Builders of small assembly machines need a compact pneumatic parallel gripper with two jaws. It picks up light turned and moulded parts, from outside or from inside, and sits at the end of a small robot arm, where every gram and millimetre costs speed. Users bolt their own fingers to the jaws. Both jaws must move equally, so that the part stays centred.

The gripper works indoors on dry or oiled shop air from an outside valve. It sees dust and handling, but no washing down. It need not hold its grip when the air fails.

The maker builds pneumatic automation components and sells this as a mid-priced catalogue item. Assembly is by hand at a bench, so nothing may need adjusting or matching by trial, apart from sorting into size classes.

It must fit these existing items:
- adapter plates with M3 screws 16 mm apart and 5 mm centring sleeves in seats 1.2 mm deep, used on either broad face or the base
- M3 air fittings
- a magnetic proximity switch 5 mm wide
- fingers with two M3 screws 7 mm apart, located across a 7 mm thickness

| Target or limit | Value |
|---|---|
| Yearly volume | 20,000 |
| Size, jaws open, without fingers | at most 40 × 20 × 75 mm |
| Mass | at most 80 g |
| Nominal stroke of each jaw | 3 mm |
| Force at each jaw, opening, 6 bar, midway between the finger screws | 39 N |
| Payload, friction 0.2, safety factor 2, at rest | 0.7 kg |
| Jaw speed | 125 mm/s |
| Static load on each jaw | 60 N along the finger, or 60 N sideways giving 3 N m at the guide |
| Air supply | 2 to 8 bar |
| Ambient | 5 to 60 °C |
| Protection | IP40 |

---

**What the forces ask for**

1. **Grip.** Holding 0.7 kg takes 0.7 × 9.81 × 2 / 0.2 = 69 N in all, or 34 N at each jaw when closing. Opening must give 39 N. The finger screws stand well above any guide, so the grip also tips each jaw, and friction in the guide takes a real share. The linkage therefore needs force in hand.

**Turning one push into two equal grips**

2. **One cylinder along the height, with two bell-crank levers.** I weigh two alternatives.
   - *A piston for each jaw.* Guide friction and about 6 N of seal drag raise 39 N to some 57 N, which means two 11 mm bores at 6 bar. They would fit one above the other, but they double the bores and piston seals and need a rack and pinion to keep step.
   - *A 3:1 wedge on one piston.* At a friction of 0.12 it passes only tan 18.4° / tan 25.3° = 0.7 of the push, before the guide takes its share.
   - The levers turn on small pins and lose less, so they win.

3. **A 10 mm bore.** At 6 bar it pushes 0.6 × 78.5 = 47 N up. The 3.5 mm rod leaves 0.6 × 68.9 = 41 N down. A 12 mm bore would give more, but the plate's 16 mm pitch forbids it: a 13 mm counterbore for its seal would reach the base threads, whose inner edges lie 6.5 mm from the centre. With 10 mm, the retaining ring's groove leaves 0.8 mm there.

4. **Arms of 10.2 and 3.4 mm, set square.** Their round noses slide in straight seats, so the ratio stays 3:1 over the whole 28.1° swing to each side. One yoke drives both levers, so the jaws keep step but for the play. Before friction each jaw gets (47 − 6) × 3 / 2 = 62 N. The jaw travels 3.2 mm and the piston 9.6 mm. The extra 0.2 mm covers the play at noses and pin, about 0.16 mm; an extra 0.15 mm would leave the stroke 0.01 mm short.

5. **Flat sintered levers, 3.3 mm thick.** At 8 bar each long nose carries 31 N. Bending peaks near 70 MPa, where the tapered arm is 2.2 mm wide. Each lever turns on a hardened 2 mm dowel pressed into both guide walls.

**Guiding a tall jaw in a thin body**

6. **A plain T-slot.** Rows of balls would run more freely, but need hardened rails and more width. The slot bears on two strips about 1.5 mm wide. With the jaws open, 11 mm of their length is engaged.

7. **Jaws in hardened 420 stainless steel.** The foot is 7 mm wide and 3.4 mm high, under a 3 mm web. The 3 N m side load puts 60 × 44 / (7 × 3² / 6) = 251 MPa in the web just under the post. The corner there is still sharp; with a 0.2 mm radius, as at the web's foot, it about doubles that, and hardened 420 yields above 1000 MPa. The load's reaction, about 570 N, bends the body's 2.3 mm rib to about 60 MPa and the 3.1 mm wall to about 100 MPa, or 200 MPa if only half the engaged length carries it; 6061-T6 yields near 275 MPa. Jaws are ground in classes 0.01 mm apart and matched to slots with 0.02 mm of play.

**A cylinder that a hand can close**

8. **The rod goes in from above, the piston from below.** The yoke on the rod's head then never passes the rod seal. The piston rides up the bore on a hexagon key, which also screws it on.

9. **Seals that survive assembly.** The O-rings pass an 11 mm counterbore and enter the bore over a 15° cone that opens to 10.6 mm. A ramped relief keeps the lower airway's edge off the piston seal. Squeeze is 0.2 mm on piston and rod and 0.24 mm on the plug. Greased nitrile suits dry and oiled air.

10. **Acetal running parts.** Piston and rod bush need no metal bearings; the fixed plug is acetal too. At 60 °C the 9.9 mm piston grows 9.9 × 0.00011 × 40 = 0.04 mm, within its nominal 0.1 mm of clearance. But the general tolerance of ±0.1 mm can use that up, so the diameter needs an upper limit below +0.06 mm. The stroke ends on the bush going up and on the plug going down.

**Keeping dust out**

11. **A snap-on cap over a separate band.** The cap's bridge covers the middle, and each jaw's inner toe still reaches 0.6 mm under it when open. The whole roof is 1.4 mm thick and lies 0.6 mm above the body's neck, or 0.8 mm when the cap rides up its 0.2 mm of play. A 1.1 mm roof would then leave 1.1 mm and let in a 1 mm wire. Four barbs hold the cap without screws, and a blade frees them.

**Making at 20,000 a year**

- Body: sawn from an extruded aluminium section, milled from six sides, hard anodised. Fits are cut oversize for the coat.
- Jaws and rod: metal injection moulded, hardened and ground. The volume pays for the moulds, and grinding is kept to working faces.
- Levers: pressed in one level, sintered, reamed, hardened, ground flat.
- Cap and band: PA6 from two-plate moulds.
- Piston and plug: moulded, with seal grooves turned so that no parting line crosses them.
- Brass hub, acetal bush and stainless sleeves: turned from bar.
- Bought: dowels, a 9 × 6 × 2.5 mm ring magnet, a DIN 472 ring, three nitrile O-rings.

**Air and switch**

- Two M3 ports in one narrow face feed the bore through 1 mm drillings. The lower opens the jaws, the upper closes them.
- The opposite face has a T-slot for the switch, which reads the piston's magnet. The gripper itself has no cables.

**Assembly**

1. Fit the greased rod seal and press in the bush from the base.
2. Drop the rod in from above.
3. Fit seal and magnet to the piston; push it up and screw it on with thread lock.
4. Fit the plug with its seal, then its retaining ring.
5. Turn the body neck down. Lay a lever in its jaw, slide the pair in and press the pin. Repeat on the other side.
6. Close the jaws; fit band and cap.
7. Test for leakage, stroke and force, then add the sleeves.

For service, the cap comes off for greasing the guide, due every 10 million cycles. A 5 mm self-tapping screw pulls the plug once its ring is out.

**Check against the brief**

| Target | Verdict |
|---|---|
| Volume 20,000 | Processes chosen for it; cost not costed, to be worked out before release |
| Size | Met: 35.8 × 16.7 × 66 mm, over the sleeves, within 40 × 20 × 75 mm |
| Mass | About 72 g estimated; to be weighed |
| Stroke 3 mm nominal | Met at nominal sizes: about 0.16 mm of play comes off the 3.2 mm and leaves 3.04 mm. Noses at their lower limits take 0.05 mm more; the tolerances have still to be added up |
| Opening force 39 N | Missed by about 1 N at the weakest point of the stroke: estimated 38 to 44 N at a friction of 0.12, and down to 34 N at 0.15 |
| Payload 0.7 kg | Missed at a friction of 0.15, where 31 N gives only 0.63 kg; at 0.12 the estimated 35 N closing gives 0.71 kg. The longer arm below must mend it, with 31 × 11.7 / 10.2 = 36 N; to be tested |
| Speed 125 mm/s | To be tested: the piston needs 375 mm/s, which is 37.5 m/s of air in the 1 mm drilling |
| Static loads | Met by the working in 7 once the web has its radius under the post; 60 N along the finger is far milder |
| 2 to 8 bar | At 2 bar, 13.8 N closes against about 6 N of drag; starting pressure to be tested. At 8 bar the thinnest bore wall, 1.5 mm beside the base threads, sees 0.8 × 5 / 1.5 = 2.7 MPa |
| 5 to 60 °C | Piston clearance holds only with the upper limit in 10; running to be tested |
| IP40 | Missed narrowly with the jaws closed: between each jaw's lower outer edge and the cap's end wall, a slanting gap of √(0.66² + 0.8²) = 1.04 mm lets in the 1 mm wire of IP4X. The gap under the cap's roof is 0.6 mm, and 0.8 mm when the cap rides up, too narrow for the wire; still to be tested |
| Plate, fittings, switch, fingers | Broad faces met: M3 threads and 5 mm H8 seats 16 mm apart, 1.2 mm deep. Base not yet: its seats have only general tolerances, ±0.1 mm on the diameter, and need the same H8 and 0.04 mm position. M3 ports, 5.2 mm switch slot, and finger holes 7 mm apart in 7 mm jaws: met; switching to be tested |

Grip depends on grease in the plain guide, and it is lost when the air is vented.

Five changes hold up the release, and the model that follows has none yet. The cap's end walls must stand 0.2 mm higher under the jaws, which narrows the slanting gap there to √(0.66² + 0.6²) = 0.89 mm. And the levers need a longer driving arm, until opening gives 39 N and closing 34 N even at a friction of 0.15. Going by the 34 N estimated now, the arm needs at least 10.2 × 39 / 34 = 11.7 mm. The piston's diameter and the base seats need their closer tolerances, and the jaw's web needs its 0.2 mm radius under the post. Still to be worked out:

- **Width.** The longer arm pushes the pivots outward and widens the body, for which the 40 mm limit leaves room. Widen it only around the levers, so that the switch stays as near the magnet as now, and work out the mass again.
- **Height.** For the same 3.2 mm at the jaw, the piston then travels at least 3.2 × 11.7 / 3.4 = 11 mm, which costs a little height.
- **Force and speed.** The friction in the guide has to be worked out again for the new jaws, and the speed test needs a piston that moves at 430 mm/s or more.

design.py (build123d, millimetres) builds the pieces and their assembly, and ends with product, the parts list, where each made piece names the folder of its shop programs. Its other words: bodies: what moves as one, the first standing still; joins: how the copies of a body hold; joints: a tree, each at 0 in the pose drawn; loose: taken away before the rest moves; flexible: thin and springy; stops: copies that meet at the end of a range; loops: pins that close a linkage; order: each copy with the way it comes from, and how far; show: about six seconds of the product at work; stands: false if it is held, hung or bolted down; mounted: what a wall, door or bench holds; along: threaded on before the wire is fixed; yearly: how many are made in a year; spec: the ratings, loads, sizes and flows of such a product; aside: pushed off its place meanwhile; drives: what moves each axis; tools: tool points with their payload; tolerances: datums, sizes and fits that matter, by piece.

FILE: design.py
"""Pneumatic parallel two-jaw gripper, size 10: one piston, two bell-crank levers, T-slot guide. Jaws open."""
import math

from build123d import *


# Outline of body, band and cap
WIDTH = 32
THICK = 15.5
CROWN_R = 45
CORNER_R = 0.3
SHOULDER_Z = 35
BAND_H = 2.5
CAP_TOP_Z = 50.8
HEIGHT = 66

# Linkage, 3 to 1: the two arms of a lever stand square, so the jaws keep step with the piston and grip alike all along
JAW_STROKE = 3
OVERTRAVEL = 0.2  # more than the play at noses and pin takes
PIVOT_X = 12.3
PIVOT_Z = 40.7
LONG_ARM = 10.2
SHORT_ARM = 3.4
NOSE_PLAY = 0.1  # of each lever nose in its seat; the noses stay as sintered and the jaw's pocket as moulded
JAW_TRAVEL = JAW_STROKE + OVERTRAVEL
SWING = math.degrees(math.asin(JAW_TRAVEL / 2 / SHORT_ARM))
PISTON_STROKE = JAW_TRAVEL * LONG_ARM / SHORT_ARM

# Lever
LEVER_T = 3.3
LEVER_HUB_D = 4.4
SHORT_NOSE_D = 3
LONG_NOSE_D = 2.4
ARM_ROOT_W = 3
ARM_TIP_W = 1.1
LEVER_BLEND_R = 0.5
LEVER_BORE_D = 2.02

# Pivot pins: DIN 6325 dowels, m6, pressed tip first onto the floors of their holes
PIN_D = 2
PIN_L = 12
PIN_TIP_L = 0.6
PIN_TIP_D = 1.6
PIN_LEAD = 0.3  # on the pin's tail, in its hole and in the lever
PIN_HOLE_D = 1.99
PIN_SUNK = 0.15
PIN_VENT_D = 1  # lets the air out and a drift in

# Jaw: the foot runs on inward under the cap as a forked toe, which clears the yoke and the lever's long arm
OPEN_GAP = 21.8
POST_W = 7
JAW_T = 7
JAW_EDGE = 0.3
FOOT_Z = 43.1
FLANGE_H = 3.4
FLANGE_EDGE = 0.2
GROOVE_H = 2.6
WEB_T = 3
WEB_R = 0.2
TOE_L = 7.5
FORK_W = 3.6
FORK_L = 2.2
FORK_SLOPE = 22.5  # degrees, along the back of the lever's arm
FORK_SLOPE_L = 5.4
DUST_LIP_T = 0.85  # roofs the fork
POCKET_H = 2.7
POCKET_R = 0.8
POCKET_EDGE = 0.3
FINGER_HOLE_D = 3.2  # for M3 finger screws
FINGER_HOLE_TOP = 4
FINGER_HOLE_PITCH = 7
JAW_H = HEIGHT - FOOT_Z
POCKET_W = SHORT_NOSE_D + NOSE_PLAY
POCKET_X = PIVOT_X + JAW_TRAVEL / 2 - OPEN_GAP / 2
FINGER_HOLE_Z = [JAW_H - FINGER_HOLE_TOP - k * FINGER_HOLE_PITCH for k in range(2)]

# Neck of the body, with the T-slot. The body's fits are given as anodised
NECK_INSET = 1.1
NECK_TOP_Z = 48.8
NECK_CORNER_R = 0.7
NECK_EDGE = 0.3
LEVER_SLOT_W = 3.4
LEVER_SLOT_LEAD = 0.3
WELL_Z = 33.1  # floor of the well that the yoke sinks into
WELL_L = 12.4
ROD_WAY_D = 4.2
GUIDE_PLAY = 0.02  # the jaws are ground in classes 0.01 apart and matched to their slot
T_SLOT_W = JAW_T + GUIDE_PLAY
T_SLOT_H = FLANGE_H + GUIDE_PLAY
T_SLOT_Z = FOOT_Z - GUIDE_PLAY / 2
NECK_T = THICK - 2 * NECK_INSET
PIN_DEPTH = PIN_SUNK + PIN_L
CATCH_Z = 39  # middle of the grooves that the cap snaps into
CATCH_W = 1.5
CATCH_DEPTH = 0.7

M3 = 3
M3_PITCH = 0.5
M3_CORE = M3 - M3_PITCH
MOUNT_PITCH = 16
MOUNT_Z = 7.5
SEAT_D = 5
SEAT_DEPTH = 1.2
SEAT_EDGE = 0.2
CROSS_THREAD_DEPTH = 6
BASE_THREAD_DEPTH = 5.7
BASE_DRILL_DEPTH = 7
BASE_SEAT_EDGE = 0.1
SLEEVE_L = 2.4
SLEEVE_BORE_D = 3.2
SLEEVE_D = 4.99  # within 5 h7
SLEEVE_EDGE = 0.1
MOUNT_X = (-MOUNT_PITCH / 2, MOUNT_PITCH / 2)

# Air ports: M3 with a flat sealing face; the lower opens the jaws, the upper closes them
PORT_Y = -3
PORT_Z = (10.2, 25.8)
PORT_FACE_D = 7
PORT_FACE_DEPTH = 0.8
PORT_THREAD_L = 4
PORT_DRILL_L = 5
AIRWAY_D = 1
AIRWAY_L = 11.8
PORT_FACE_X = PORT_FACE_DEPTH - WIDTH / 2

# T-slot 8 for a proximity switch, in the right face: a switch 5 wide and 4.6 high drops in from the side
SENSOR_Y = -1.1
SENSOR_MOUTH_W = 5.2
SENSOR_W = 6.5
SENSOR_LIP = 1.4
SENSOR_DEPTH = 4.7
SENSOR_END_Z = 30.5

# Seals: greased O-rings, 7.1 x 1.6 on piston and plug, 3.5 x 1.2 on the rod
SEAL_BORE = 7.1
SEAL_CORD = 1.6
SEAL_GROOVE_W = 2.1
ROD_SEAL_CORD = 1.2
SLIDING_SQUEEZE = 0.2  # mm off the cord, on piston and rod
STATIC_SQUEEZE = 0.24  # mm off the cord, on the plug

# Cylinder: the O-rings pass clear through the counterbore and its groove, and meet a cone that opens wider than they are
BORE_D = 10
COUNTERBORE_D = 11
COUNTERBORE_L = 3.6
COUNTERBORE_EDGE = 0.3
NOTCH_W = 3  # takes away the thin walls between the counterbore and the seats in the base
NOTCH_L = 12.5
MOUTH_D = 10.6
SEAL_LEAD_ANGLE = 15
RELIEF_D = 10.4  # keeps the edge of the lower airway off the piston's seal
RELIEF_W = 1.2
RELIEF_ANGLE = 20
RELIEF_Z = PORT_Z[0] - RELIEF_W / 2

# Retaining ring DIN 472 11 x 1 and its groove
RING_Z = 1.6
RING_T = 1
RING_GROOVE_D = 11.4
RING_GROOVE_W = 1.1
RING_BACK_W = 1.5
RING_OFFSET = 0.3
RING_LUG_D = 2.8
RING_EYE_D = 1.2
RING_EYE_R = 3.8
RING_EYE_ANGLE = 35
RING_GAP = 1.6

# Bore plug: a slip fit, with its flange between shoulder and retaining ring; a 5 mm self-tapping screw in the cored hole pulls it out
PLUG_D = 9.94
PLUG_FLANGE_D = 10.94
PLUG_FLANGE_T = 0.9
PLUG_L = 4.9
PLUG_LAND = 1.9
PLUG_CORE_D = 4.4
PLUG_CORE_L = 3
CORE_DRAFT = 1
TURNED_EDGE = 0.3
PLUG_GROOVE_D = BORE_D - 2 * (SEAL_CORD - STATIC_SQUEEZE)
PLUG_Z = RING_Z + RING_T

# Piston, moulded over its hub, and ring magnet
PISTON_D = 9.9
PISTON_LAND = 1.2
PISTON_EDGE = 0.2
PISTON_TAIL_D = 7
PISTON_TAIL_L = 2.5
MAGNET_D = 9
MAGNET_BORE = 6
MAGNET_T = 2.5
MAGNET_EDGE = 0.2
MAGNET_ROOM = 0.2  # under the hub's stop face
PISTON_Z = PLUG_Z + PLUG_L + PISTON_STROKE
PISTON_GROOVE_D = BORE_D - 2 * (SEAL_CORD - SLIDING_SQUEEZE)
PISTON_GROOVE_Z = PISTON_TAIL_L + PISTON_LAND
PISTON_L = PISTON_GROOVE_Z + SEAL_GROOVE_W + PISTON_LAND

# Piston hub: a blind M2.5 thread for the rod above, a socket for a 2.5 mm hexagon key below
HUB_D = 4.5
HUB_HEAD_D = 5.9
HUB_EDGE = 0.2
HUB_GROOVE_D = 3.6
HUB_GROOVE_Z = 2.7
HUB_GROOVE_W = 1.5
HUB_THREAD_L = 5.5
HUB_DRILL_L = 6.2
SOCKET_AF = 2.5
SOCKET_L = 1.6
SOCKET_DRILL_L = 2
HUB_L = PISTON_L + MAGNET_T + MAGNET_ROOM

# Rod bush: it guides the rod, shuts the seal's gland and stops the piston; its bead lies in a groove of the seat
BUSH_D = 8
BUSH_L = 3.2
BUSH_PROUD = 0.2
BUSH_LEAD = 0.3
BUSH_BORE_D = 3.6
BUSH_GRIP = 0.06
BUSH_MOUTH_D = 8.5
BEAD_D = 8.3
BEAD_W = 0.6
BEAD_GROOVE_D = 8.4
BEAD_GROOVE_W = 0.8
BUSH_Z = PISTON_Z + HUB_L
ROOF_Z = BUSH_Z + BUSH_PROUD
BEAD_GROOVE_Z = BUSH_Z + (BUSH_L - BEAD_GROOVE_W) / 2

# Piston rod: it goes in from above, cone first, so that its yoke never passes the seal. The lever slot keeps it from turning
ROD_D = 3.5
ROD_CONE_D = 3.1
ROD_EDGE = 0.3
STUD_D = 2.5
STUD_PITCH = 0.45
STUD_L = 4.8
STUD_RELIEF_D = 1.9
STUD_RELIEF_L = 1.1
YOKE_W = 7.6
YOKE_T = 3.2
YOKE_WEB = 1.5
YOKE_FLANGE = 1.3
YOKE_ROOT_R = 0.6
YOKE_NECK_D = 3  # what the wheel that grinds the flanks leaves of the web
YOKE_EDGE = 0.2
STUD_CORE = STUD_D - STUD_PITCH
YOKE_GAP = LONG_NOSE_D + NOSE_PLAY
YOKE_H = YOKE_GAP + 2 * YOKE_FLANGE
YOKE_Z = PIVOT_Z + PISTON_STROKE / 2 - BUSH_Z
SHANK_L = YOKE_Z - YOKE_H / 2

# Rod gland
GLAND_L = 1.9
GLAND_MOUTH_D = 6.2
SEAT_ANGLE = 30  # of the cones that lead into bush seat and gland
ROD_HOLE_D = 3.7
GLAND_D = ROD_D + 2 * (ROD_SEAL_CORD - SLIDING_SQUEEZE)
GLAND_Z = BUSH_Z + BUSH_L

# Cap and band
CAP_WALL = 0.9
CAP_ROOF = 1.4  # keeps the gap over the neck below 1 even when the cap rides up its play
CAP_DRAFT = 0.5
CAP_CORNER_R = 0.6
CAP_EDGE_R = 0.4
ROOT_R = 0.3  # inside corners of the mouldings
CAP_INNER_R = 0.6
CAP_SLOT_W = 7.5
CAP_SLOT_R = 0.3
CAP_SILL_Z = 42.3
BRIDGE_W = 8
SEAM = 0.1
BARB_SPAN = 6.6  # over a pair of barbs, which catch either side of the lever slot
BARB_W = 1.3
BARB_REACH = 0.45  # inside the crown of the neck, at the least
BARB_LEAD = 1.4
BARB_LAND = 0.3
BARB_PLAY = 0.2
BAND_WALL = 0.95
CAP_Z = SHOULDER_Z + BAND_H
CAP_H = CAP_TOP_Z - CAP_Z
BARB_Z = CATCH_Z + CATCH_W / 2 - BARB_PLAY - CAP_Z

# Ratings. At the middle of the finger holes, with the seals' drag and a friction of 0.12 in the greased guide,
# pins and noses, each jaw gives 38 to 44 N opening and 35 to 38 N closing; at 0.15, 34 to 41 N and 31 to 35 N
BAR = 6
MOST_BAR = 8
GRIP_N = 39  # at each jaw, opening
JAW_LOAD_N = 60
JAW_MOMENT_NM = 3
JAW_SPEED = 125  # mm a second
PUSH = BAR / 10 * math.pi * BORE_D**2 / 4

DRILL_POINT = 118
ON_BASE = (Align.CENTER, Align.CENTER, Align.MIN)


def point_length(d):
    """Length of a twist drill's point."""
    return d / 2 / math.tan(math.radians(DRILL_POINT / 2))


def cone_length(wide, narrow, angle):
    """Length of a cone between two diameters; angle is to its axis."""
    return (wide - narrow) / 2 / math.tan(math.radians(angle))


def drafted(d, length):
    """The diameter that a moulded taper has shrunk to after length."""
    return d - 2 * length * math.tan(math.radians(CORE_DRAFT))


def crown_x(y, inset=0):
    """Where a crowned narrow face lies at y."""
    return WIDTH / 2 - CROWN_R + math.sqrt((CROWN_R - inset) ** 2 - y**2)


BARB_X = crown_x(BARB_SPAN / 2, NECK_INSET) - BARB_REACH
MOUTH_L = cone_length(MOUTH_D, BORE_D, SEAL_LEAD_ANGLE)
ROD_CONE_L = cone_length(ROD_D, ROD_CONE_D, SEAL_LEAD_ANGLE)


def crowned(inset=0, corner_r=CORNER_R):
    """The gripper's cross-section: flat broad faces and crowned narrow ones."""
    x, y = crown_x(THICK / 2 - inset, inset), THICK / 2 - inset
    with BuildSketch(mode=Mode.PRIVATE) as outline:
        with BuildLine():
            for side in (-1, 1):
                ThreePointArc((side * x, -side * y), (side * (WIDTH / 2 - inset), 0), (side * x, side * y))
                Line((side * x, side * y), (-side * x, side * y))
        make_face()
        fillet(outline.vertices(), corner_r)
    return outline.sketch


def half_section(points, plane=Plane.XZ):
    """Half the section of a round piece or hole, from (diameter, height) pairs."""
    with BuildSketch(plane, mode=Mode.PRIVATE) as section:
        with BuildLine():
            Polyline([(d / 2, z) for d, z in points], close=True)
        make_face()
    return section.sketch


def stepped_hole(points, mouth, inward):
    """Section and axis of a hole that starts at mouth, from (diameter, depth) pairs."""
    across = Vector(0, 0, 1) if inward[2] == 0 else Vector(1, 0, 0)
    plane = Plane(mouth, x_dir=across, z_dir=across.cross(Vector(inward)))
    return half_section([(0, points[0][1]), *points, *([(0, points[-1][1])] if points[-1][0] else [])], plane), Axis(mouth, inward)


def seat(edge):
    """The mouth of a mounting hole: a chamfered seat for a centring sleeve."""
    return [(SEAT_D + 2 * edge, 0), (SEAT_D, edge), (SEAT_D, SEAT_DEPTH), (M3, SEAT_DEPTH)]


def make_body():
    ring_top, relief_top, gland_top = RING_Z + RING_GROOVE_W, RELIEF_Z + RELIEF_W, GLAND_Z + GLAND_L
    relief_ramp, gland_cone = cone_length(RELIEF_D, BORE_D, RELIEF_ANGLE), cone_length(GLAND_MOUTH_D, ROD_HOLE_D, SEAT_ANGLE)
    cylinder = [
        (COUNTERBORE_D + 2 * COUNTERBORE_EDGE, 0), (COUNTERBORE_D, COUNTERBORE_EDGE),
        (COUNTERBORE_D, RING_Z), (RING_GROOVE_D, RING_Z), (RING_GROOVE_D, ring_top), (COUNTERBORE_D, ring_top),
        (COUNTERBORE_D, COUNTERBORE_L), (MOUTH_D, COUNTERBORE_L), (BORE_D, COUNTERBORE_L + MOUTH_L),
        (BORE_D, RELIEF_Z - relief_ramp), (RELIEF_D, RELIEF_Z), (RELIEF_D, relief_top), (BORE_D, relief_top + relief_ramp),
        (BORE_D, ROOF_Z), (BUSH_MOUTH_D, ROOF_Z), (BUSH_D, ROOF_Z + cone_length(BUSH_MOUTH_D, BUSH_D, SEAT_ANGLE)),
        (BUSH_D, BEAD_GROOVE_Z), (BEAD_GROOVE_D, BEAD_GROOVE_Z),
        (BEAD_GROOVE_D, BEAD_GROOVE_Z + BEAD_GROOVE_W), (BUSH_D, BEAD_GROOVE_Z + BEAD_GROOVE_W),
        (BUSH_D, GLAND_Z), (GLAND_D, GLAND_Z), (GLAND_D, gland_top), (ROD_HOLE_D, gland_top),
        (ROD_HOLE_D, WELL_Z - point_length(ROD_WAY_D - ROD_HOLE_D)), (ROD_WAY_D, WELL_Z), (ROD_WAY_D, NECK_TOP_Z),
    ]
    cross_hole = [*seat(SEAT_EDGE), (M3, CROSS_THREAD_DEPTH)]
    base_hole = [
        *seat(BASE_SEAT_EDGE), (M3, BASE_THREAD_DEPTH), (M3_CORE, BASE_THREAD_DEPTH),
        (M3_CORE, BASE_DRILL_DEPTH), (0, BASE_DRILL_DEPTH + point_length(M3_CORE)),
    ]
    pin_hole = [(PIN_HOLE_D + 2 * PIN_LEAD, 0), (PIN_HOLE_D, PIN_LEAD), (PIN_HOLE_D, PIN_DEPTH), (PIN_VENT_D, PIN_DEPTH), (PIN_VENT_D, NECK_T)]
    port = [
        (PORT_FACE_D, -PORT_FACE_DEPTH), (PORT_FACE_D, 0), (M3, 0), (M3, PORT_THREAD_L), (M3_CORE, PORT_THREAD_L),
        (M3_CORE, PORT_DRILL_L), (AIRWAY_D, PORT_DRILL_L + point_length(M3_CORE - AIRWAY_D)), (AIRWAY_D, AIRWAY_L),
    ]
    with BuildPart() as body:
        extrude(crowned(), SHOULDER_Z)
        extrude(crowned(NECK_INSET, NECK_CORNER_R), NECK_TOP_Z)
        chamfer(body.edges().group_by(Axis.Z)[-1], NECK_EDGE)
        # Lever slot, flared at its ends, and the well in its floor
        with BuildSketch(Plane.XY.offset(SHOULDER_Z)):
            Rectangle(WIDTH, LEVER_SLOT_W)
            with GridLocations(2 * crown_x(LEVER_SLOT_W / 2 + LEVER_SLOT_LEAD, NECK_INSET), 0, 2, 1):
                RegularPolygon(LEVER_SLOT_W / 2 + LEVER_SLOT_LEAD, 4)
        extrude(amount=NECK_TOP_Z - SHOULDER_Z, mode=Mode.SUBTRACT)
        with BuildSketch(Plane.XY.offset(WELL_Z)):
            SlotOverall(WELL_L, LEVER_SLOT_W)
        extrude(amount=SHOULDER_Z - WELL_Z, mode=Mode.SUBTRACT)
        # Jaw guide
        with Locations((0, 0, T_SLOT_Z)):
            Box(WIDTH, T_SLOT_W, T_SLOT_H, align=ON_BASE, mode=Mode.SUBTRACT)
        # Cylinder bore, with ring groove, relief, bush seat, rod gland and the rod's way; the gland's cone also breaks the rod hole's edge
        revolve(*stepped_hole(cylinder, (0, 0, 0), (0, 0, 1)), mode=Mode.SUBTRACT)
        revolve(*stepped_hole([(GLAND_MOUTH_D, 0), (ROD_HOLE_D, gland_cone)], (0, 0, GLAND_Z), (0, 0, 1)), mode=Mode.SUBTRACT)
        # Notches and mounting holes
        Box(NOTCH_L, NOTCH_W, SEAT_DEPTH, align=ON_BASE, mode=Mode.SUBTRACT)
        with BuildSketch(Plane.XZ):
            with Locations([(x, MOUNT_Z) for x in MOUNT_X]):
                Circle(M3_CORE / 2)
        extrude(amount=THICK, both=True, mode=Mode.SUBTRACT)
        for x in MOUNT_X:
            revolve(*stepped_hole(base_hole, (x, 0, 0), (0, 0, 1)), mode=Mode.SUBTRACT)
            for side in (-1, 1):
                revolve(*stepped_hole(cross_hole, (x, side * THICK / 2, MOUNT_Z), (0, -side, 0)), mode=Mode.SUBTRACT)
        # Pivot holes, in line through both guide walls
        for x in (-PIVOT_X, PIVOT_X):
            revolve(*stepped_hole(pin_hole, (x, -NECK_T / 2, PIVOT_Z), (0, 1, 0)), mode=Mode.SUBTRACT)
        # Air ports
        for z in PORT_Z:
            revolve(*stepped_hole(port, (PORT_FACE_X, PORT_Y, z), (1, 0, 0)), mode=Mode.SUBTRACT)
        # Sensor slot, open at the base
        for width, depth in ((SENSOR_MOUTH_W, SENSOR_DEPTH), (SENSOR_W, SENSOR_DEPTH - SENSOR_LIP)):
            with BuildSketch(Plane.YZ.offset(WIDTH / 2 - SENSOR_DEPTH)):
                with Locations((SENSOR_Y, 0)):
                    SlotCenterToCenter(2 * SENSOR_END_Z, width, rotation=90)
            extrude(amount=depth, mode=Mode.SUBTRACT)
        # Grooves for the cap's barbs
        with Locations([(side * (WIDTH / 2 - NECK_INSET), 0, CATCH_Z) for side in (-1, 1)]):
            Box(2 * CATCH_DEPTH, THICK, CATCH_W, mode=Mode.SUBTRACT)
    return body.part


def jaw_hollows(below=1):
    """The fork of the toe and the pocket for the lever's nose. Both lie between the foot's two bearing strips."""
    tip, root, lip = -TOE_L - JAW_EDGE, FORK_L - TOE_L, FLANGE_H + GROOVE_H - DUST_LIP_T
    rise, heel = FORK_SLOPE_L * math.tan(math.radians(FORK_SLOPE)), root + FORK_SLOPE_L
    with BuildPart(mode=Mode.PRIVATE) as hollows:
        with BuildSketch(Plane.XZ) as fork:
            Polygon((tip, -below), (heel, -below), (heel, 0), (root, rise), (root, lip), (tip, lip), align=None)
            fillet([v for v in fork.vertices() if abs(v.X - root) < JAW_EDGE], POCKET_R)
        with BuildSketch(Plane.XZ) as pocket:
            half = [(POCKET_W / 2 + POCKET_EDGE, -below), (POCKET_W / 2 + POCKET_EDGE, 0), (POCKET_W / 2, POCKET_EDGE), (POCKET_W / 2, POCKET_H)]
            Polygon(*[(POCKET_X + x, z) for x, z in half], *[(POCKET_X - x, z) for x, z in reversed(half)], align=None)
            fillet(pocket.vertices().group_by(Axis.Y)[-1], POCKET_R)
        extrude(amount=FORK_W / 2, both=True)
    return hollows.part


def make_jaw(stock=0):
    """Origin under the gripping face. stock is left on the faces that are ground."""
    side, web, flange, neck = JAW_T / 2 + stock, WEB_T / 2, FLANGE_H + stock, FLANGE_H + GROOVE_H
    with BuildPart() as jaw:
        # T-shaped foot and post
        with BuildSketch(Plane.YZ.offset(-TOE_L)) as section:
            half = [(side, -stock), (side, flange), (web, flange), (web, neck), (side, neck), (side, JAW_H)]
            Polygon(*half, *[(-y, z) for y, z in reversed(half)], align=None)
            corners = section.vertices().filter_by(lambda v: abs(v.X) > web + JAW_EDGE).sort_by(Axis.Y)
            chamfer(corners[:4], FLANGE_EDGE + 2 * stock)
            chamfer(corners[4:], JAW_EDGE + stock)
        extrude(amount=TOE_L + POST_W)
        with Locations((0, 0, neck)):
            Box(TOE_L, 2 * JAW_T, JAW_H, align=(Align.MAX, Align.CENTER, Align.MIN), mode=Mode.SUBTRACT)
        ends = jaw.faces().filter_by(Plane.YZ).sort_by(Axis.X)
        grip_edges = [e for e in ends[1].edges() if e.center().Z > neck + JAW_EDGE / 4]
        chamfer([*ends[0].edges(), *grip_edges, *ends[-1].edges()], JAW_EDGE)
        fillet([e for e in jaw.edges().filter_by(Axis.X) if abs(e.center().Y) < web + WEB_R and e.center().Z < neck - JAW_EDGE], WEB_R)
        add(jaw_hollows(), mode=Mode.SUBTRACT)
        # Finger screw holes
        with BuildSketch(Plane.YZ):
            with Locations([(0, z) for z in FINGER_HOLE_Z]):
                Circle(FINGER_HOLE_D / 2)
        extrude(amount=POST_W, mode=Mode.SUBTRACT)
    return jaw.part


def lever_outline():
    """Hub, short arm (+y) and long arm (-x), each arm with a round nose."""
    with BuildSketch(mode=Mode.PRIVATE) as outline:
        Circle(LEVER_HUB_D / 2)
        with Locations((0, SHORT_ARM)):
            Circle(SHORT_NOSE_D / 2)
        Polygon((0, ARM_ROOT_W / 2), (-LONG_ARM, ARM_TIP_W / 2), (-LONG_ARM, -ARM_TIP_W / 2), (0, -ARM_ROOT_W / 2), align=None)
        with Locations((-LONG_ARM, 0)):
            Circle(LONG_NOSE_D / 2)
        fillet([v for v in outline.vertices() if ARM_TIP_W / 2 < abs(v.Y) < LEVER_HUB_D / 2], LEVER_BLEND_R)
    return outline.sketch


def make_lever():
    """Origin on the pivot. Flat and alike on both sides, so that it serves either jaw."""
    with BuildPart() as lever:
        extrude(lever_outline(), LEVER_T)
        Hole(LEVER_BORE_D / 2)
        chamfer([e for e in lever.edges().filter_by(GeomType.CIRCLE) if e.is_closed], PIN_LEAD)
    return lever.part


def cap_room():
    """The hollow of the cap, without its barbs."""
    with BuildPart(mode=Mode.PRIVATE) as room:
        extrude(crowned(CAP_WALL, CAP_INNER_R), CAP_H - CAP_ROOF, taper=CAP_DRAFT)
        fillet(room.edges().group_by(Axis.Z)[-1], ROOT_R)
    return room.part


def make_cap():
    wall = WIDTH / 2 - CAP_WALL
    barb = [(wall, BARB_Z), (BARB_X, BARB_Z), (BARB_X, BARB_Z - BARB_LAND), (wall, BARB_Z - BARB_LAND - BARB_LEAD)]
    with BuildPart() as cap:
        extrude(crowned(corner_r=CAP_CORNER_R), CAP_H, taper=CAP_DRAFT)
        fillet(cap.edges().group_by(Axis.Z)[-1], CAP_EDGE_R)
        chamfer(cap.edges().group_by(Axis.Z)[0], SEAM)
        add(cap_room(), mode=Mode.SUBTRACT)
        # Jaw slots, either side of the bridge
        with BuildSketch(Plane.XY.offset(CAP_H)):
            with GridLocations(BRIDGE_W + WIDTH, 0, 2, 1):
                RectangleRounded(WIDTH, CAP_SLOT_W, CAP_SLOT_R)
        extrude(amount=CAP_SILL_Z - CAP_TOP_Z, taper=CAP_DRAFT, mode=Mode.SUBTRACT)
        sill = CAP_SILL_Z - CAP_Z
        fillet(cap.edges().filter_by(Axis.X).filter_by_position(Axis.Z, sill - SEAM, sill + SEAM), ROOT_R)
        # Two barbs on each end wall, under its slot: a lead-in below, a square catch above. A blade lifts the wall to let them go
        for side in (-1, 1):
            with BuildSketch(*[Plane.XZ.offset(y * (BARB_SPAN - BARB_W) / 2) for y in (-1, 1)]):
                Polygon(*[(side * x, z) for x, z in barb][::side], align=None)
            extrude(amount=BARB_W / 2, both=True)
    return cap.part


def make_band():
    with BuildPart() as band:
        extrude(crowned(), BAND_H)
        chamfer(band.edges().filter_by(Plane.XY), SEAM)
        extrude(crowned(BAND_WALL, CAP_INNER_R), BAND_H, mode=Mode.SUBTRACT)
    return band.part


def hub_skin():
    """The hub's outside, as far as the piston covers it."""
    groove_top = HUB_GROOVE_Z + HUB_GROOVE_W
    return [(HUB_D, 0), (HUB_D, HUB_GROOVE_Z), (HUB_GROOVE_D, HUB_GROOVE_Z), (HUB_GROOVE_D, groove_top), (HUB_D, groove_top), (HUB_D, PISTON_L)]


def make_piston():
    """It shrinks airtight onto the hub, and is held between the hub's groove and head."""
    e, groove_top = PISTON_EDGE, PISTON_GROOVE_Z + SEAL_GROOVE_W
    with BuildPart() as piston:
        revolve(half_section([
            (PISTON_TAIL_D - 2 * TURNED_EDGE, 0), (PISTON_TAIL_D, TURNED_EDGE), (PISTON_TAIL_D, PISTON_TAIL_L), (PISTON_D, PISTON_TAIL_L),
            (PISTON_D, PISTON_GROOVE_Z), (PISTON_GROOVE_D, PISTON_GROOVE_Z), (PISTON_GROOVE_D, groove_top), (PISTON_D, groove_top),
            (PISTON_D, PISTON_L - e), (PISTON_D - 2 * e, PISTON_L), *reversed(hub_skin()),
        ]), Axis.Z)
        fillet(piston.edges().filter_by(GeomType.CIRCLE).filter_by_position(Axis.Z, PISTON_TAIL_L - e, PISTON_TAIL_L + e).sort_by(SortBy.RADIUS)[0], ROOT_R)
    return piston.part


def make_piston_hub():
    e, thread_end, drill_end = HUB_EDGE, HUB_L - HUB_THREAD_L, HUB_L - HUB_DRILL_L
    with BuildPart() as hub:
        revolve(half_section([
            (0, SOCKET_DRILL_L), (SOCKET_AF, SOCKET_DRILL_L), (SOCKET_AF, TURNED_EDGE), (SOCKET_AF + 2 * TURNED_EDGE, 0), *hub_skin(),
            (HUB_HEAD_D, PISTON_L), (HUB_HEAD_D, HUB_L - e), (HUB_HEAD_D - 2 * e, HUB_L),
            (STUD_D, HUB_L), (STUD_D, thread_end), (STUD_CORE, thread_end), (STUD_CORE, drill_end), (0, drill_end - point_length(STUD_CORE)),
        ]), Axis.Z)
        with BuildSketch():
            RegularPolygon(SOCKET_AF / 2, 6, major_radius=False)
        extrude(amount=SOCKET_L, mode=Mode.SUBTRACT)
    return hub.part


def yoke(stock=0):
    """The rod's head, with a seat for a lever's nose on either side. stock is left on the seats' flanks."""
    with BuildPart(mode=Mode.PRIVATE) as head:
        with BuildSketch(Plane.XZ) as section:
            with Locations((0, YOKE_Z)):
                Rectangle(YOKE_W, YOKE_H)
                with GridLocations(YOKE_W + YOKE_WEB, 0, 2, 1):
                    RectangleRounded(YOKE_W, YOKE_GAP - 2 * stock, YOKE_ROOT_R, mode=Mode.SUBTRACT)
            chamfer([v for v in section.vertices() if abs(v.X) > YOKE_W / 2 - YOKE_EDGE], YOKE_EDGE + stock)
        extrude(amount=YOKE_T / 2, both=True)
    return head.part


def make_piston_rod():
    """Origin on the shoulder that seats on the hub."""
    e = ROD_EDGE
    with BuildPart() as rod:
        revolve(half_section([
            (0, -STUD_L), (STUD_D - 2 * e, -STUD_L), (STUD_D, e - STUD_L), (STUD_D, -STUD_RELIEF_L), (STUD_RELIEF_D, -STUD_RELIEF_L),
            (STUD_RELIEF_D, 0), (ROD_CONE_D, 0), (ROD_D, ROD_CONE_L), (ROD_D, SHANK_L), (0, SHANK_L),
        ]), Axis.Z)
        add(yoke())
        with BuildSketch(Plane.XY.offset(YOKE_Z)):
            Circle(YOKE_W)
            Circle(YOKE_NECK_D / 2, mode=Mode.SUBTRACT)
        extrude(amount=YOKE_GAP / 2, both=True, mode=Mode.SUBTRACT)
    return rod.part


def make_rod_bush():
    """Alike at both ends, so that it goes in either way round."""
    d, middle = BUSH_D + BUSH_GRIP, BUSH_L / 2
    with BuildPart() as bush:
        revolve(half_section([
            (0, 0), (d, 0), (d, middle - BEAD_W / 2), (BEAD_D, middle), (d, middle + BEAD_W / 2), (d, BUSH_L), (0, BUSH_L),
        ]), Axis.Z)
        rims = bush.edges().filter_by(GeomType.CIRCLE).sort_by(Axis.Z)
        chamfer([rims[0], rims[-1]], BUSH_LEAD)
        Hole(BUSH_BORE_D / 2)
    return bush.part


def make_bore_plug():
    e, groove_top = TURNED_EDGE, PLUG_LAND + SEAL_GROOVE_W
    with BuildPart() as plug:
        revolve(half_section([
            (0, PLUG_CORE_L), (drafted(PLUG_CORE_D, PLUG_CORE_L), PLUG_CORE_L), (PLUG_CORE_D, 0),
            (PLUG_FLANGE_D, 0), (PLUG_FLANGE_D, PLUG_FLANGE_T), (PLUG_D, PLUG_FLANGE_T),
            (PLUG_D, PLUG_LAND), (PLUG_GROOVE_D, PLUG_LAND), (PLUG_GROOVE_D, groove_top),
            (PLUG_D, groove_top), (PLUG_D, PLUG_L - e), (PLUG_D - 2 * e, PLUG_L), (0, PLUG_L),
        ]), Axis.Z)
    return plug.part


def make_centring_sleeve():
    with BuildPart() as sleeve:
        Cylinder(SLEEVE_D / 2, SLEEVE_L, align=ON_BASE)
        chamfer(sleeve.edges().filter_by(GeomType.CIRCLE), SLEEVE_EDGE)
        Hole(SLEEVE_BORE_D / 2)
    return sleeve.part


def make_pivot_pin():
    with BuildPart() as pin:
        revolve(half_section([(0, 0), (PIN_TIP_D, 0), (PIN_D, PIN_TIP_L), (PIN_D, PIN_L - PIN_LEAD), (PIN_D - 2 * PIN_LEAD, PIN_L), (0, PIN_L)]), Axis.Z)
    return pin.part


def make_magnet():
    with BuildPart() as magnet:
        Cylinder(MAGNET_D / 2, MAGNET_T, align=ON_BASE)
        Hole(MAGNET_BORE / 2)
        chamfer(magnet.edges().filter_by(GeomType.CIRCLE), MAGNET_EDGE)
    return magnet.part


def make_retaining_ring():
    with BuildPart() as ring:
        with BuildSketch():
            Circle(RING_GROOVE_D / 2)
            with Locations((0, RING_OFFSET)):
                Circle(RING_GROOVE_D / 2 - RING_BACK_W + RING_OFFSET, mode=Mode.SUBTRACT)
            with PolarLocations(RING_EYE_R, 2, 90 - RING_EYE_ANGLE, 2 * RING_EYE_ANGLE, endpoint=True):
                Circle(RING_LUG_D / 2)
                Circle(RING_EYE_D / 2, mode=Mode.SUBTRACT)
            Rectangle(RING_GAP, RING_GROOVE_D, align=(Align.CENTER, Align.MIN), mode=Mode.SUBTRACT)
        extrude(amount=RING_T)
    return ring.part


def make_bore_seal():
    with BuildPart() as seal:
        Torus((SEAL_BORE + SEAL_CORD) / 2, SEAL_CORD / 2)
    return seal.part


def make_rod_seal():
    with BuildPart() as seal:
        Torus((ROD_D + ROD_SEAL_CORD) / 2, ROD_SEAL_CORD / 2)
    return seal.part


if __name__ == "__main__":
    jaw, lever, pin, sleeve, seal = make_jaw(), make_lever(), make_pivot_pin(), make_centring_sleeve(), make_bore_seal()
    sides = [Rot(0, 0, 0), Rot(0, 0, 180)]
    assembly = Compound(children=[
        Location((0, 0, 0)) * make_body(),  # Body-1
        Location((0, 0, SHOULDER_Z)) * make_band(),  # Band-1
        Location((0, 0, CAP_Z)) * make_cap(),  # Cap-1
        *[side * Location((OPEN_GAP / 2, 0, FOOT_Z)) * jaw for side in sides],  # Jaw
        *[side * Location((PIVOT_X, LEVER_T / 2, PIVOT_Z), (90, 0, -SWING)) * lever for side in sides],  # Lever
        *[Location((x, PIN_DEPTH - NECK_T / 2, PIVOT_Z), (90, 0, 0)) * pin for x in (PIVOT_X, -PIVOT_X)],  # Pivot pin
        Location((0, 0, PISTON_Z)) * make_piston(),  # Piston-1
        Location((0, 0, PISTON_Z)) * make_piston_hub(),  # Piston hub-1
        Location((0, 0, PISTON_Z + PISTON_GROOVE_Z + SEAL_GROOVE_W / 2)) * seal,  # Piston seal-1
        Location((0, 0, PISTON_Z + PISTON_L)) * make_magnet(),  # Magnet-1
        Location((0, 0, BUSH_Z)) * make_piston_rod(),  # Piston rod-1
        Location((0, 0, BUSH_Z)) * make_rod_bush(),  # Rod bush-1
        Location((0, 0, GLAND_Z + GLAND_L - ROD_SEAL_CORD / 2)) * make_rod_seal(),  # Rod seal-1
        Location((0, 0, PLUG_Z)) * make_bore_plug(),  # Bore plug-1
        Location((0, 0, PLUG_Z + PLUG_LAND + SEAL_GROOVE_W / 2)) * seal,  # Plug seal-1
        Location((0, 0, RING_Z)) * make_retaining_ring(),  # Retaining ring-1
        *[Location((x, THICK / 2 - SEAT_DEPTH, MOUNT_Z), (-90, 0, 0)) * sleeve for x in MOUNT_X],  # Centring sleeve
    ])

NOSE_X = PIVOT_X - LONG_ARM * math.cos(math.radians(SWING))
NOSE_Z = PIVOT_Z + PISTON_STROKE / 2
DRIVE_X = PIVOT_X + JAW_TRAVEL / 2
DRIVE_Z = PIVOT_Z + SHORT_ARM * math.cos(math.radians(SWING))
GRIP_Z = FOOT_Z + sum(FINGER_HOLE_Z) / 2
STRIP_Y = (FORK_W + JAW_T) / 4
BORE_MID_Z = sum(PORT_Z) / 2
HANDS = {"right": 1, "left": -1}
JAWS_CLOSED = {"Jaw-1": [-JAW_TRAVEL, 0, 0], "Jaw-2": [JAW_TRAVEL, 0, 0]}
UP, DOWN = [0, 0, 1], [0, 0, -1]

product = {
    "name": "Pneumatic parallel two-jaw gripper, size 10",
    "yearly": 20000,
    "pieces": {
        "Body": {"folder": "body", "material": "aluminium 6061-T6", "finish": "anodised aluminium"},
        "Band": {"folder": "band", "material": "PA6", "finish": "#0082cd plastic"},
        "Cap": {"folder": "cap", "material": "PA6", "finish": "#343534 plastic"},
        "Jaw": {"folder": "jaw", "material": "stainless steel 420", "finish": "stainless steel"},
        "Lever": {"folder": "lever", "material": "sintered steel", "finish": "steel"},
        "Piston": {"folder": "piston", "material": "acetal (POM)", "finish": "white plastic"},
        "Piston hub": {"folder": "piston_hub", "material": "brass C360", "finish": "brass",
                       "threads": [{"male": False, "d": STUD_D, "pitch": STUD_PITCH, "from": [0, 0, HUB_L], "to": [0, 0, HUB_L - HUB_THREAD_L]}]},
        "Piston rod": {"folder": "piston_rod", "material": "stainless steel 420", "finish": "stainless steel",
                       "threads": [{"male": True, "d": STUD_D, "pitch": STUD_PITCH, "from": [0, 0, -STUD_L], "to": [0, 0, -STUD_RELIEF_L]}]},
        "Rod bush": {"folder": "rod_bush", "material": "acetal (POM)", "finish": "white plastic"},
        "Bore plug": {"folder": "bore_plug", "material": "acetal (POM)", "finish": "black plastic"},
        "Centring sleeve": {"folder": "centring_sleeve", "material": "stainless steel 303", "finish": "stainless steel"},
        "Pivot pin": {"bought": "hardened dowel pin DIN 6325 2 m6 x 12", "material": "bearing steel 100Cr6", "finish": "steel"},
        "Magnet": {"bought": "NdFeB ring magnet 9 x 6 x 2.5", "finish": "nickel", "grams": 0.66},
        "Retaining ring": {"bought": "internal retaining ring (circlip) DIN 472 11 x 1", "material": "spring steel", "finish": "blackened steel", "flexible": True},
        "Piston seal": {"bought": "ORING 7.1x1.6", "material": "rubber NBR"},
        "Plug seal": {"bought": "ORING 7.1x1.6", "material": "rubber NBR"},
        "Rod seal": {"bought": "ORING 3.5x1.2", "material": "rubber NBR"},
    },
    "bodies": {
        "housing": ["Body-1"],
        "piston": ["Piston-1", "Piston hub-1", "Piston seal-1", "Magnet-1", "Piston rod-1"],
        "right lever": ["Lever-1"],
        "left lever": ["Lever-2"],
        "right jaw": ["Jaw-1"],
        "left jaw": ["Jaw-2"],
        "left sleeve": ["Centring sleeve-1"],
        "right sleeve": ["Centring sleeve-2"],
    },
    # The hub is screwed against the rod's shoulder, brass on steel, with 0.25 N m and thread lock.
    # Bore, rod, seals, guide, pins and noses are greased at assembly (lithium soap, NLGI 2); the guide again after 10 million cycles
    "joins": [
        ["Pivot pin-1", "Body-1", "press"],  # the cap covers both ends of each pin
        ["Pivot pin-2", "Body-1", "press"],
        ["Rod bush-1", "Body-1", "press"],  # the press only centres it: its bead snaps into the groove and holds it
        ["Piston-1", "Piston hub-1", "overmould"],
        ["Magnet-1", "Piston hub-1", "glue"],
        ["Retaining ring-1", "Body-1", "snap"],
        ["Cap-1", "Body-1", "snap"],
    ],
    "joints": [
        {"name": "piston", "type": "slide", "on": "housing", "moves": "piston", "at": [0, 0, BUSH_Z], "axis": UP, "range": [-PISTON_STROKE, 0]},
        *[{"name": f"{hand} lever", "type": "hinge", "on": "housing", "moves": f"{hand} lever",
           "at": [s * PIVOT_X, 0, PIVOT_Z], "axis": [0, s, 0], "range": [-2 * SWING, 0]} for hand, s in HANDS.items()],
        *[{"name": f"{hand} jaw", "type": "slide", "on": "housing", "moves": f"{hand} jaw",
           "at": [s * OPEN_GAP / 2, 0, FOOT_Z + FLANGE_H / 2], "axis": [s, 0, 0], "range": [-JAW_TRAVEL, 0]} for hand, s in HANDS.items()],
        # The sleeves only stick in their seats until the gripper is bolted to its adapter plate
        *[{"name": f"{hand} sleeve", "type": "slide", "on": "housing", "moves": f"{hand} sleeve", "loose": True,
           "at": [s * MOUNT_PITCH / 2, THICK / 2, MOUNT_Z], "axis": [0, 1, 0], "range": [0, SLEEVE_L]} for hand, s in HANDS.items()],
    ],
    "loops": [
        *[{"type": "slot", "between": ["piston", f"{hand} lever"], "at": [s * NOSE_X, 0, NOSE_Z], "axis": [0, 1, 0], "along": [1, 0, 0]}
          for hand, s in HANDS.items()],
        *[{"type": "slot", "between": [f"{hand} jaw", f"{hand} lever"], "at": [s * DRIVE_X, 0, DRIVE_Z], "axis": [0, 1, 0], "along": UP}
          for hand, s in HANDS.items()],
    ],
    "stops": [
        {"joint": "piston", "at": 0, "between": ["Piston hub-1", "Rod bush-1"]},
        {"joint": "piston", "at": -PISTON_STROKE, "between": ["Piston-1", "Bore plug-1"]},
    ],
    # Supply: compressed air, 2 to 8 bar, from an outside 5/2 valve to the two M3 ports. The gripper has no electrics:
    # the proximity switch that reads its magnet is an accessory.
    # The ratings are the push that opens; the pull that closes is 12% less, by the rod's area
    "drives": [{"joint": "piston", "by": ["Body-1", "Piston-1"], "rated": round(PUSH), "peak": round(PUSH * MOST_BAR / BAR), "speed": round(JAW_SPEED * LONG_ARM / SHORT_ARM)}],
    "tools": [{"on": "Jaw-1", "at": [OPEN_GAP / 2, 0, GRIP_Z], "payload_kg": 0.7}],
    "order": [
        {"put": ["Body-1"]},
        {"put": ["Rod seal-1"], "from": DOWN, "travel": 35},
        {"put": ["Rod bush-1"], "from": DOWN, "travel": 35},
        {"put": ["Piston rod-1"], "from": UP, "travel": 30},
        {"group": "piston", "steps": [
            {"put": ["Piston hub-1"]},
            {"put": ["Piston-1"], "from": DOWN, "travel": 10},
            {"put": ["Piston seal-1"], "from": UP, "travel": 10},
            {"put": ["Magnet-1"], "from": UP, "travel": 5},
        ]},
        # The piston rides up the bore on the hexagon key that screws it on
        {"put": ["@piston"], "from": DOWN, "travel": 30},
        {"group": "plug", "steps": [{"put": ["Bore plug-1"]}, {"put": ["Plug seal-1"], "from": UP, "travel": 6}]},
        {"put": ["@plug"], "from": DOWN, "travel": 12},
        {"put": ["Retaining ring-1"], "from": DOWN, "travel": 6},
        # From here the body hangs neck down, with the piston on its bush. Each jaw is held by its post, foot up, and is its lever's nest:
        # the short nose stands in the pocket, hub and long arm lie on the foot. That brings the long nose to the yoke
        # and the bore within 0.3 of the pin's line, and the other hand presses the pin
        {"group": "right jaw", "steps": [{"put": ["Jaw-1"]}, {"put": ["Lever-1"], "from": DOWN, "travel": 10}]},
        {"put": ["@right jaw"], "from": [1, 0, 0], "travel": 20},
        {"put": ["Pivot pin-1"], "from": [0, -1, 0], "travel": 16},
        {"group": "left jaw", "steps": [{"put": ["Jaw-2"]}, {"put": ["Lever-2"], "from": DOWN, "travel": 10}]},
        {"put": ["@left jaw"], "from": [-1, 0, 0], "travel": 20},
        {"put": ["Pivot pin-2"], "from": [0, -1, 0], "travel": 16},
        # Band and cap go on with the gripper closed: the levers turn and the piston sinks as the jaws slide in
        {"put": ["Band-1"], "from": UP, "travel": 35, "aside": JAWS_CLOSED},
        {"put": ["Cap-1"], "from": UP, "travel": 32, "aside": JAWS_CLOSED},
        {"put": ["Centring sleeve-1", "Centring sleeve-2"], "from": [0, 1, 0], "travel": 5},
    ],
    "show": [
        {"move": {"piston": -PISTON_STROKE}, "seconds": 1.5},
        {"move": {"piston": -PISTON_STROKE}, "seconds": 0.6},
        {"move": {"piston": 0}, "seconds": 1.5},
        *[{"move": {"piston": end}, "seconds": 0.6} for end in (-PISTON_STROKE, 0) * 2],
    ],
    "stands": False,
    "mounted": ["Body-1"],
    "tolerances": {
        "Body": {"general": "ISO 2768-mK", "datums": [[-12, 0, 0], [0, BORE_D / 2, BORE_MID_Z], [0, -THICK / 2, BORE_MID_Z]], "features": [
            {"at": [0, BORE_D / 2, BORE_MID_Z], "size": "H8", "ra": 0.4},
            {"at": [0, BUSH_D / 2, GLAND_Z - BUSH_LEAD], "size": "H7"},
            {"at": [0, GLAND_D / 2, GLAND_Z + GLAND_L / 2], "size": "H8", "ra": 0.8},
            # Walls, floor and ribs of the T-slot
            *[{"at": [PIVOT_X / 2, s * y, z], "place": 0.015, "ra": 0.8} for s in (-1, 1)
              for y, z in ((T_SLOT_W / 2, T_SLOT_Z + T_SLOT_H / 2), (STRIP_Y, T_SLOT_Z), (STRIP_Y, T_SLOT_Z + T_SLOT_H))],
            *[{"at": [PIVOT_X / 2, s * LEVER_SLOT_W / 2, PIVOT_Z], "place": 0.02} for s in (-1, 1)],
            *[{"at": [s * PIVOT_X, -NECK_T / 2 + 1, PIVOT_Z], "d": PIN_HOLE_D, "size": "H7", "position": 0.05} for s in (-1, 1)],
            *[{"at": [x, s * (THICK - SEAT_DEPTH) / 2, MOUNT_Z], "d": SEAT_D, "size": "H8", "position": 0.04} for x in MOUNT_X for s in (-1, 1)],
        ]},
        "Jaw": {"general": "ISO 2768-fH", "datums": [[0, STRIP_Y, 0], [0, -JAW_T / 2, FLANGE_H / 2]], "features": [
            {"at": [0, STRIP_Y, 0], "place": 0.005, "ra": 0.4},
            *[{"at": [0, s * y, z], "place": 0.005, "ra": 0.4} for s in (-1, 1) for y, z in ((JAW_T / 2, FLANGE_H / 2), (STRIP_Y, FLANGE_H))],
        ]},
        "Lever": {"general": "ISO 2768-fH", "features": [
            {"at": [0, 0, LEVER_T / 2], "d": LEVER_BORE_D, "size": [0, 0.02], "ra": 0.4},
            {"at": [0, SHORT_ARM + SHORT_NOSE_D / 2, LEVER_T / 2], "size": [-0.035, 0.035]},
            {"at": [-LONG_ARM - LONG_NOSE_D / 2, 0, LEVER_T / 2], "size": [-0.035, 0.035]},
        ]},
        "Piston rod": {"general": "ISO 2768-fH", "features": [
            {"at": [ROD_D / 2, 0, SHANK_L / 2], "size": "h7", "ra": 0.2},
            *[{"at": [NOSE_X, 0, YOKE_Z + s * YOKE_GAP / 2], "place": 0.01, "ra": 0.4} for s in (-1, 1)],
        ]},
        "Piston": {"general": "ISO 2768-fH", "features": [{"at": [PISTON_GROOVE_D / 2, 0, PISTON_GROOVE_Z + SEAL_GROOVE_W / 2], "size": "h9", "ra": 0.8}]},
        "Rod bush": {"general": "ISO 2768-fH", "features": [
            {"at": [(BUSH_D + BUSH_GRIP) / 2, 0, BUSH_L / 4], "size": "h8"},
            {"at": [BUSH_BORE_D / 2, 0, BUSH_L / 2], "size": "H8"},
        ]},
        "Centring sleeve": {"general": "ISO 2768-fH", "features": [{"at": [SLEEVE_D / 2, 0, SLEEVE_L / 2], "size": [-0.002, 0.01]}]},
    },
    "spec": {
        "size": [OPEN_GAP + 2 * POST_W, THICK + SLEEVE_L - SEAT_DEPTH, HEIGHT],
        "grams": 72,
        "celsius": [5, 60],
        "ip": 40,
        "mates": [["Body-1", "M3"], ["Body-1", f"holes {MOUNT_PITCH}"]],
        "work": [{"drive": "piston", "by": "fluid", "out": f"{hand} jaw", "travel": JAW_STROKE, "newtons": GRIP_N, "rated": round(PUSH)} for hand in HANDS],
        "loads": [
            {"in": "Body-1", "bar": MOST_BAR},
            {"on": "Jaw-1", "newtons": JAW_LOAD_N, "way": [0, 1, 0], "at": [(OPEN_GAP + POST_W) / 2, 0, FOOT_Z + 1000 * JAW_MOMENT_NM / JAW_LOAD_N]},
            *[{"on": copy, "newtons": JAW_LOAD_N, "way": UP, "at": [s * (OPEN_GAP + POST_W) / 2, 0, GRIP_Z]} for copy, s in (("Jaw-1", 1), ("Jaw-2", -1))],
        ],
        "flows": [
            {"of": "air", "bar": BAR, "in": [PORT_FACE_X + 1, PORT_Y, PORT_Z[0]], "out": [0, 0, PORT_Z[0]], "bore": AIRWAY_D},
            {"of": "air", "bar": BAR, "in": [PORT_FACE_X + 1, PORT_Y, PORT_Z[1]], "out": [(BORE_D + MAGNET_D) / 4, 0, PORT_Z[1]]},
        ],
    },
}
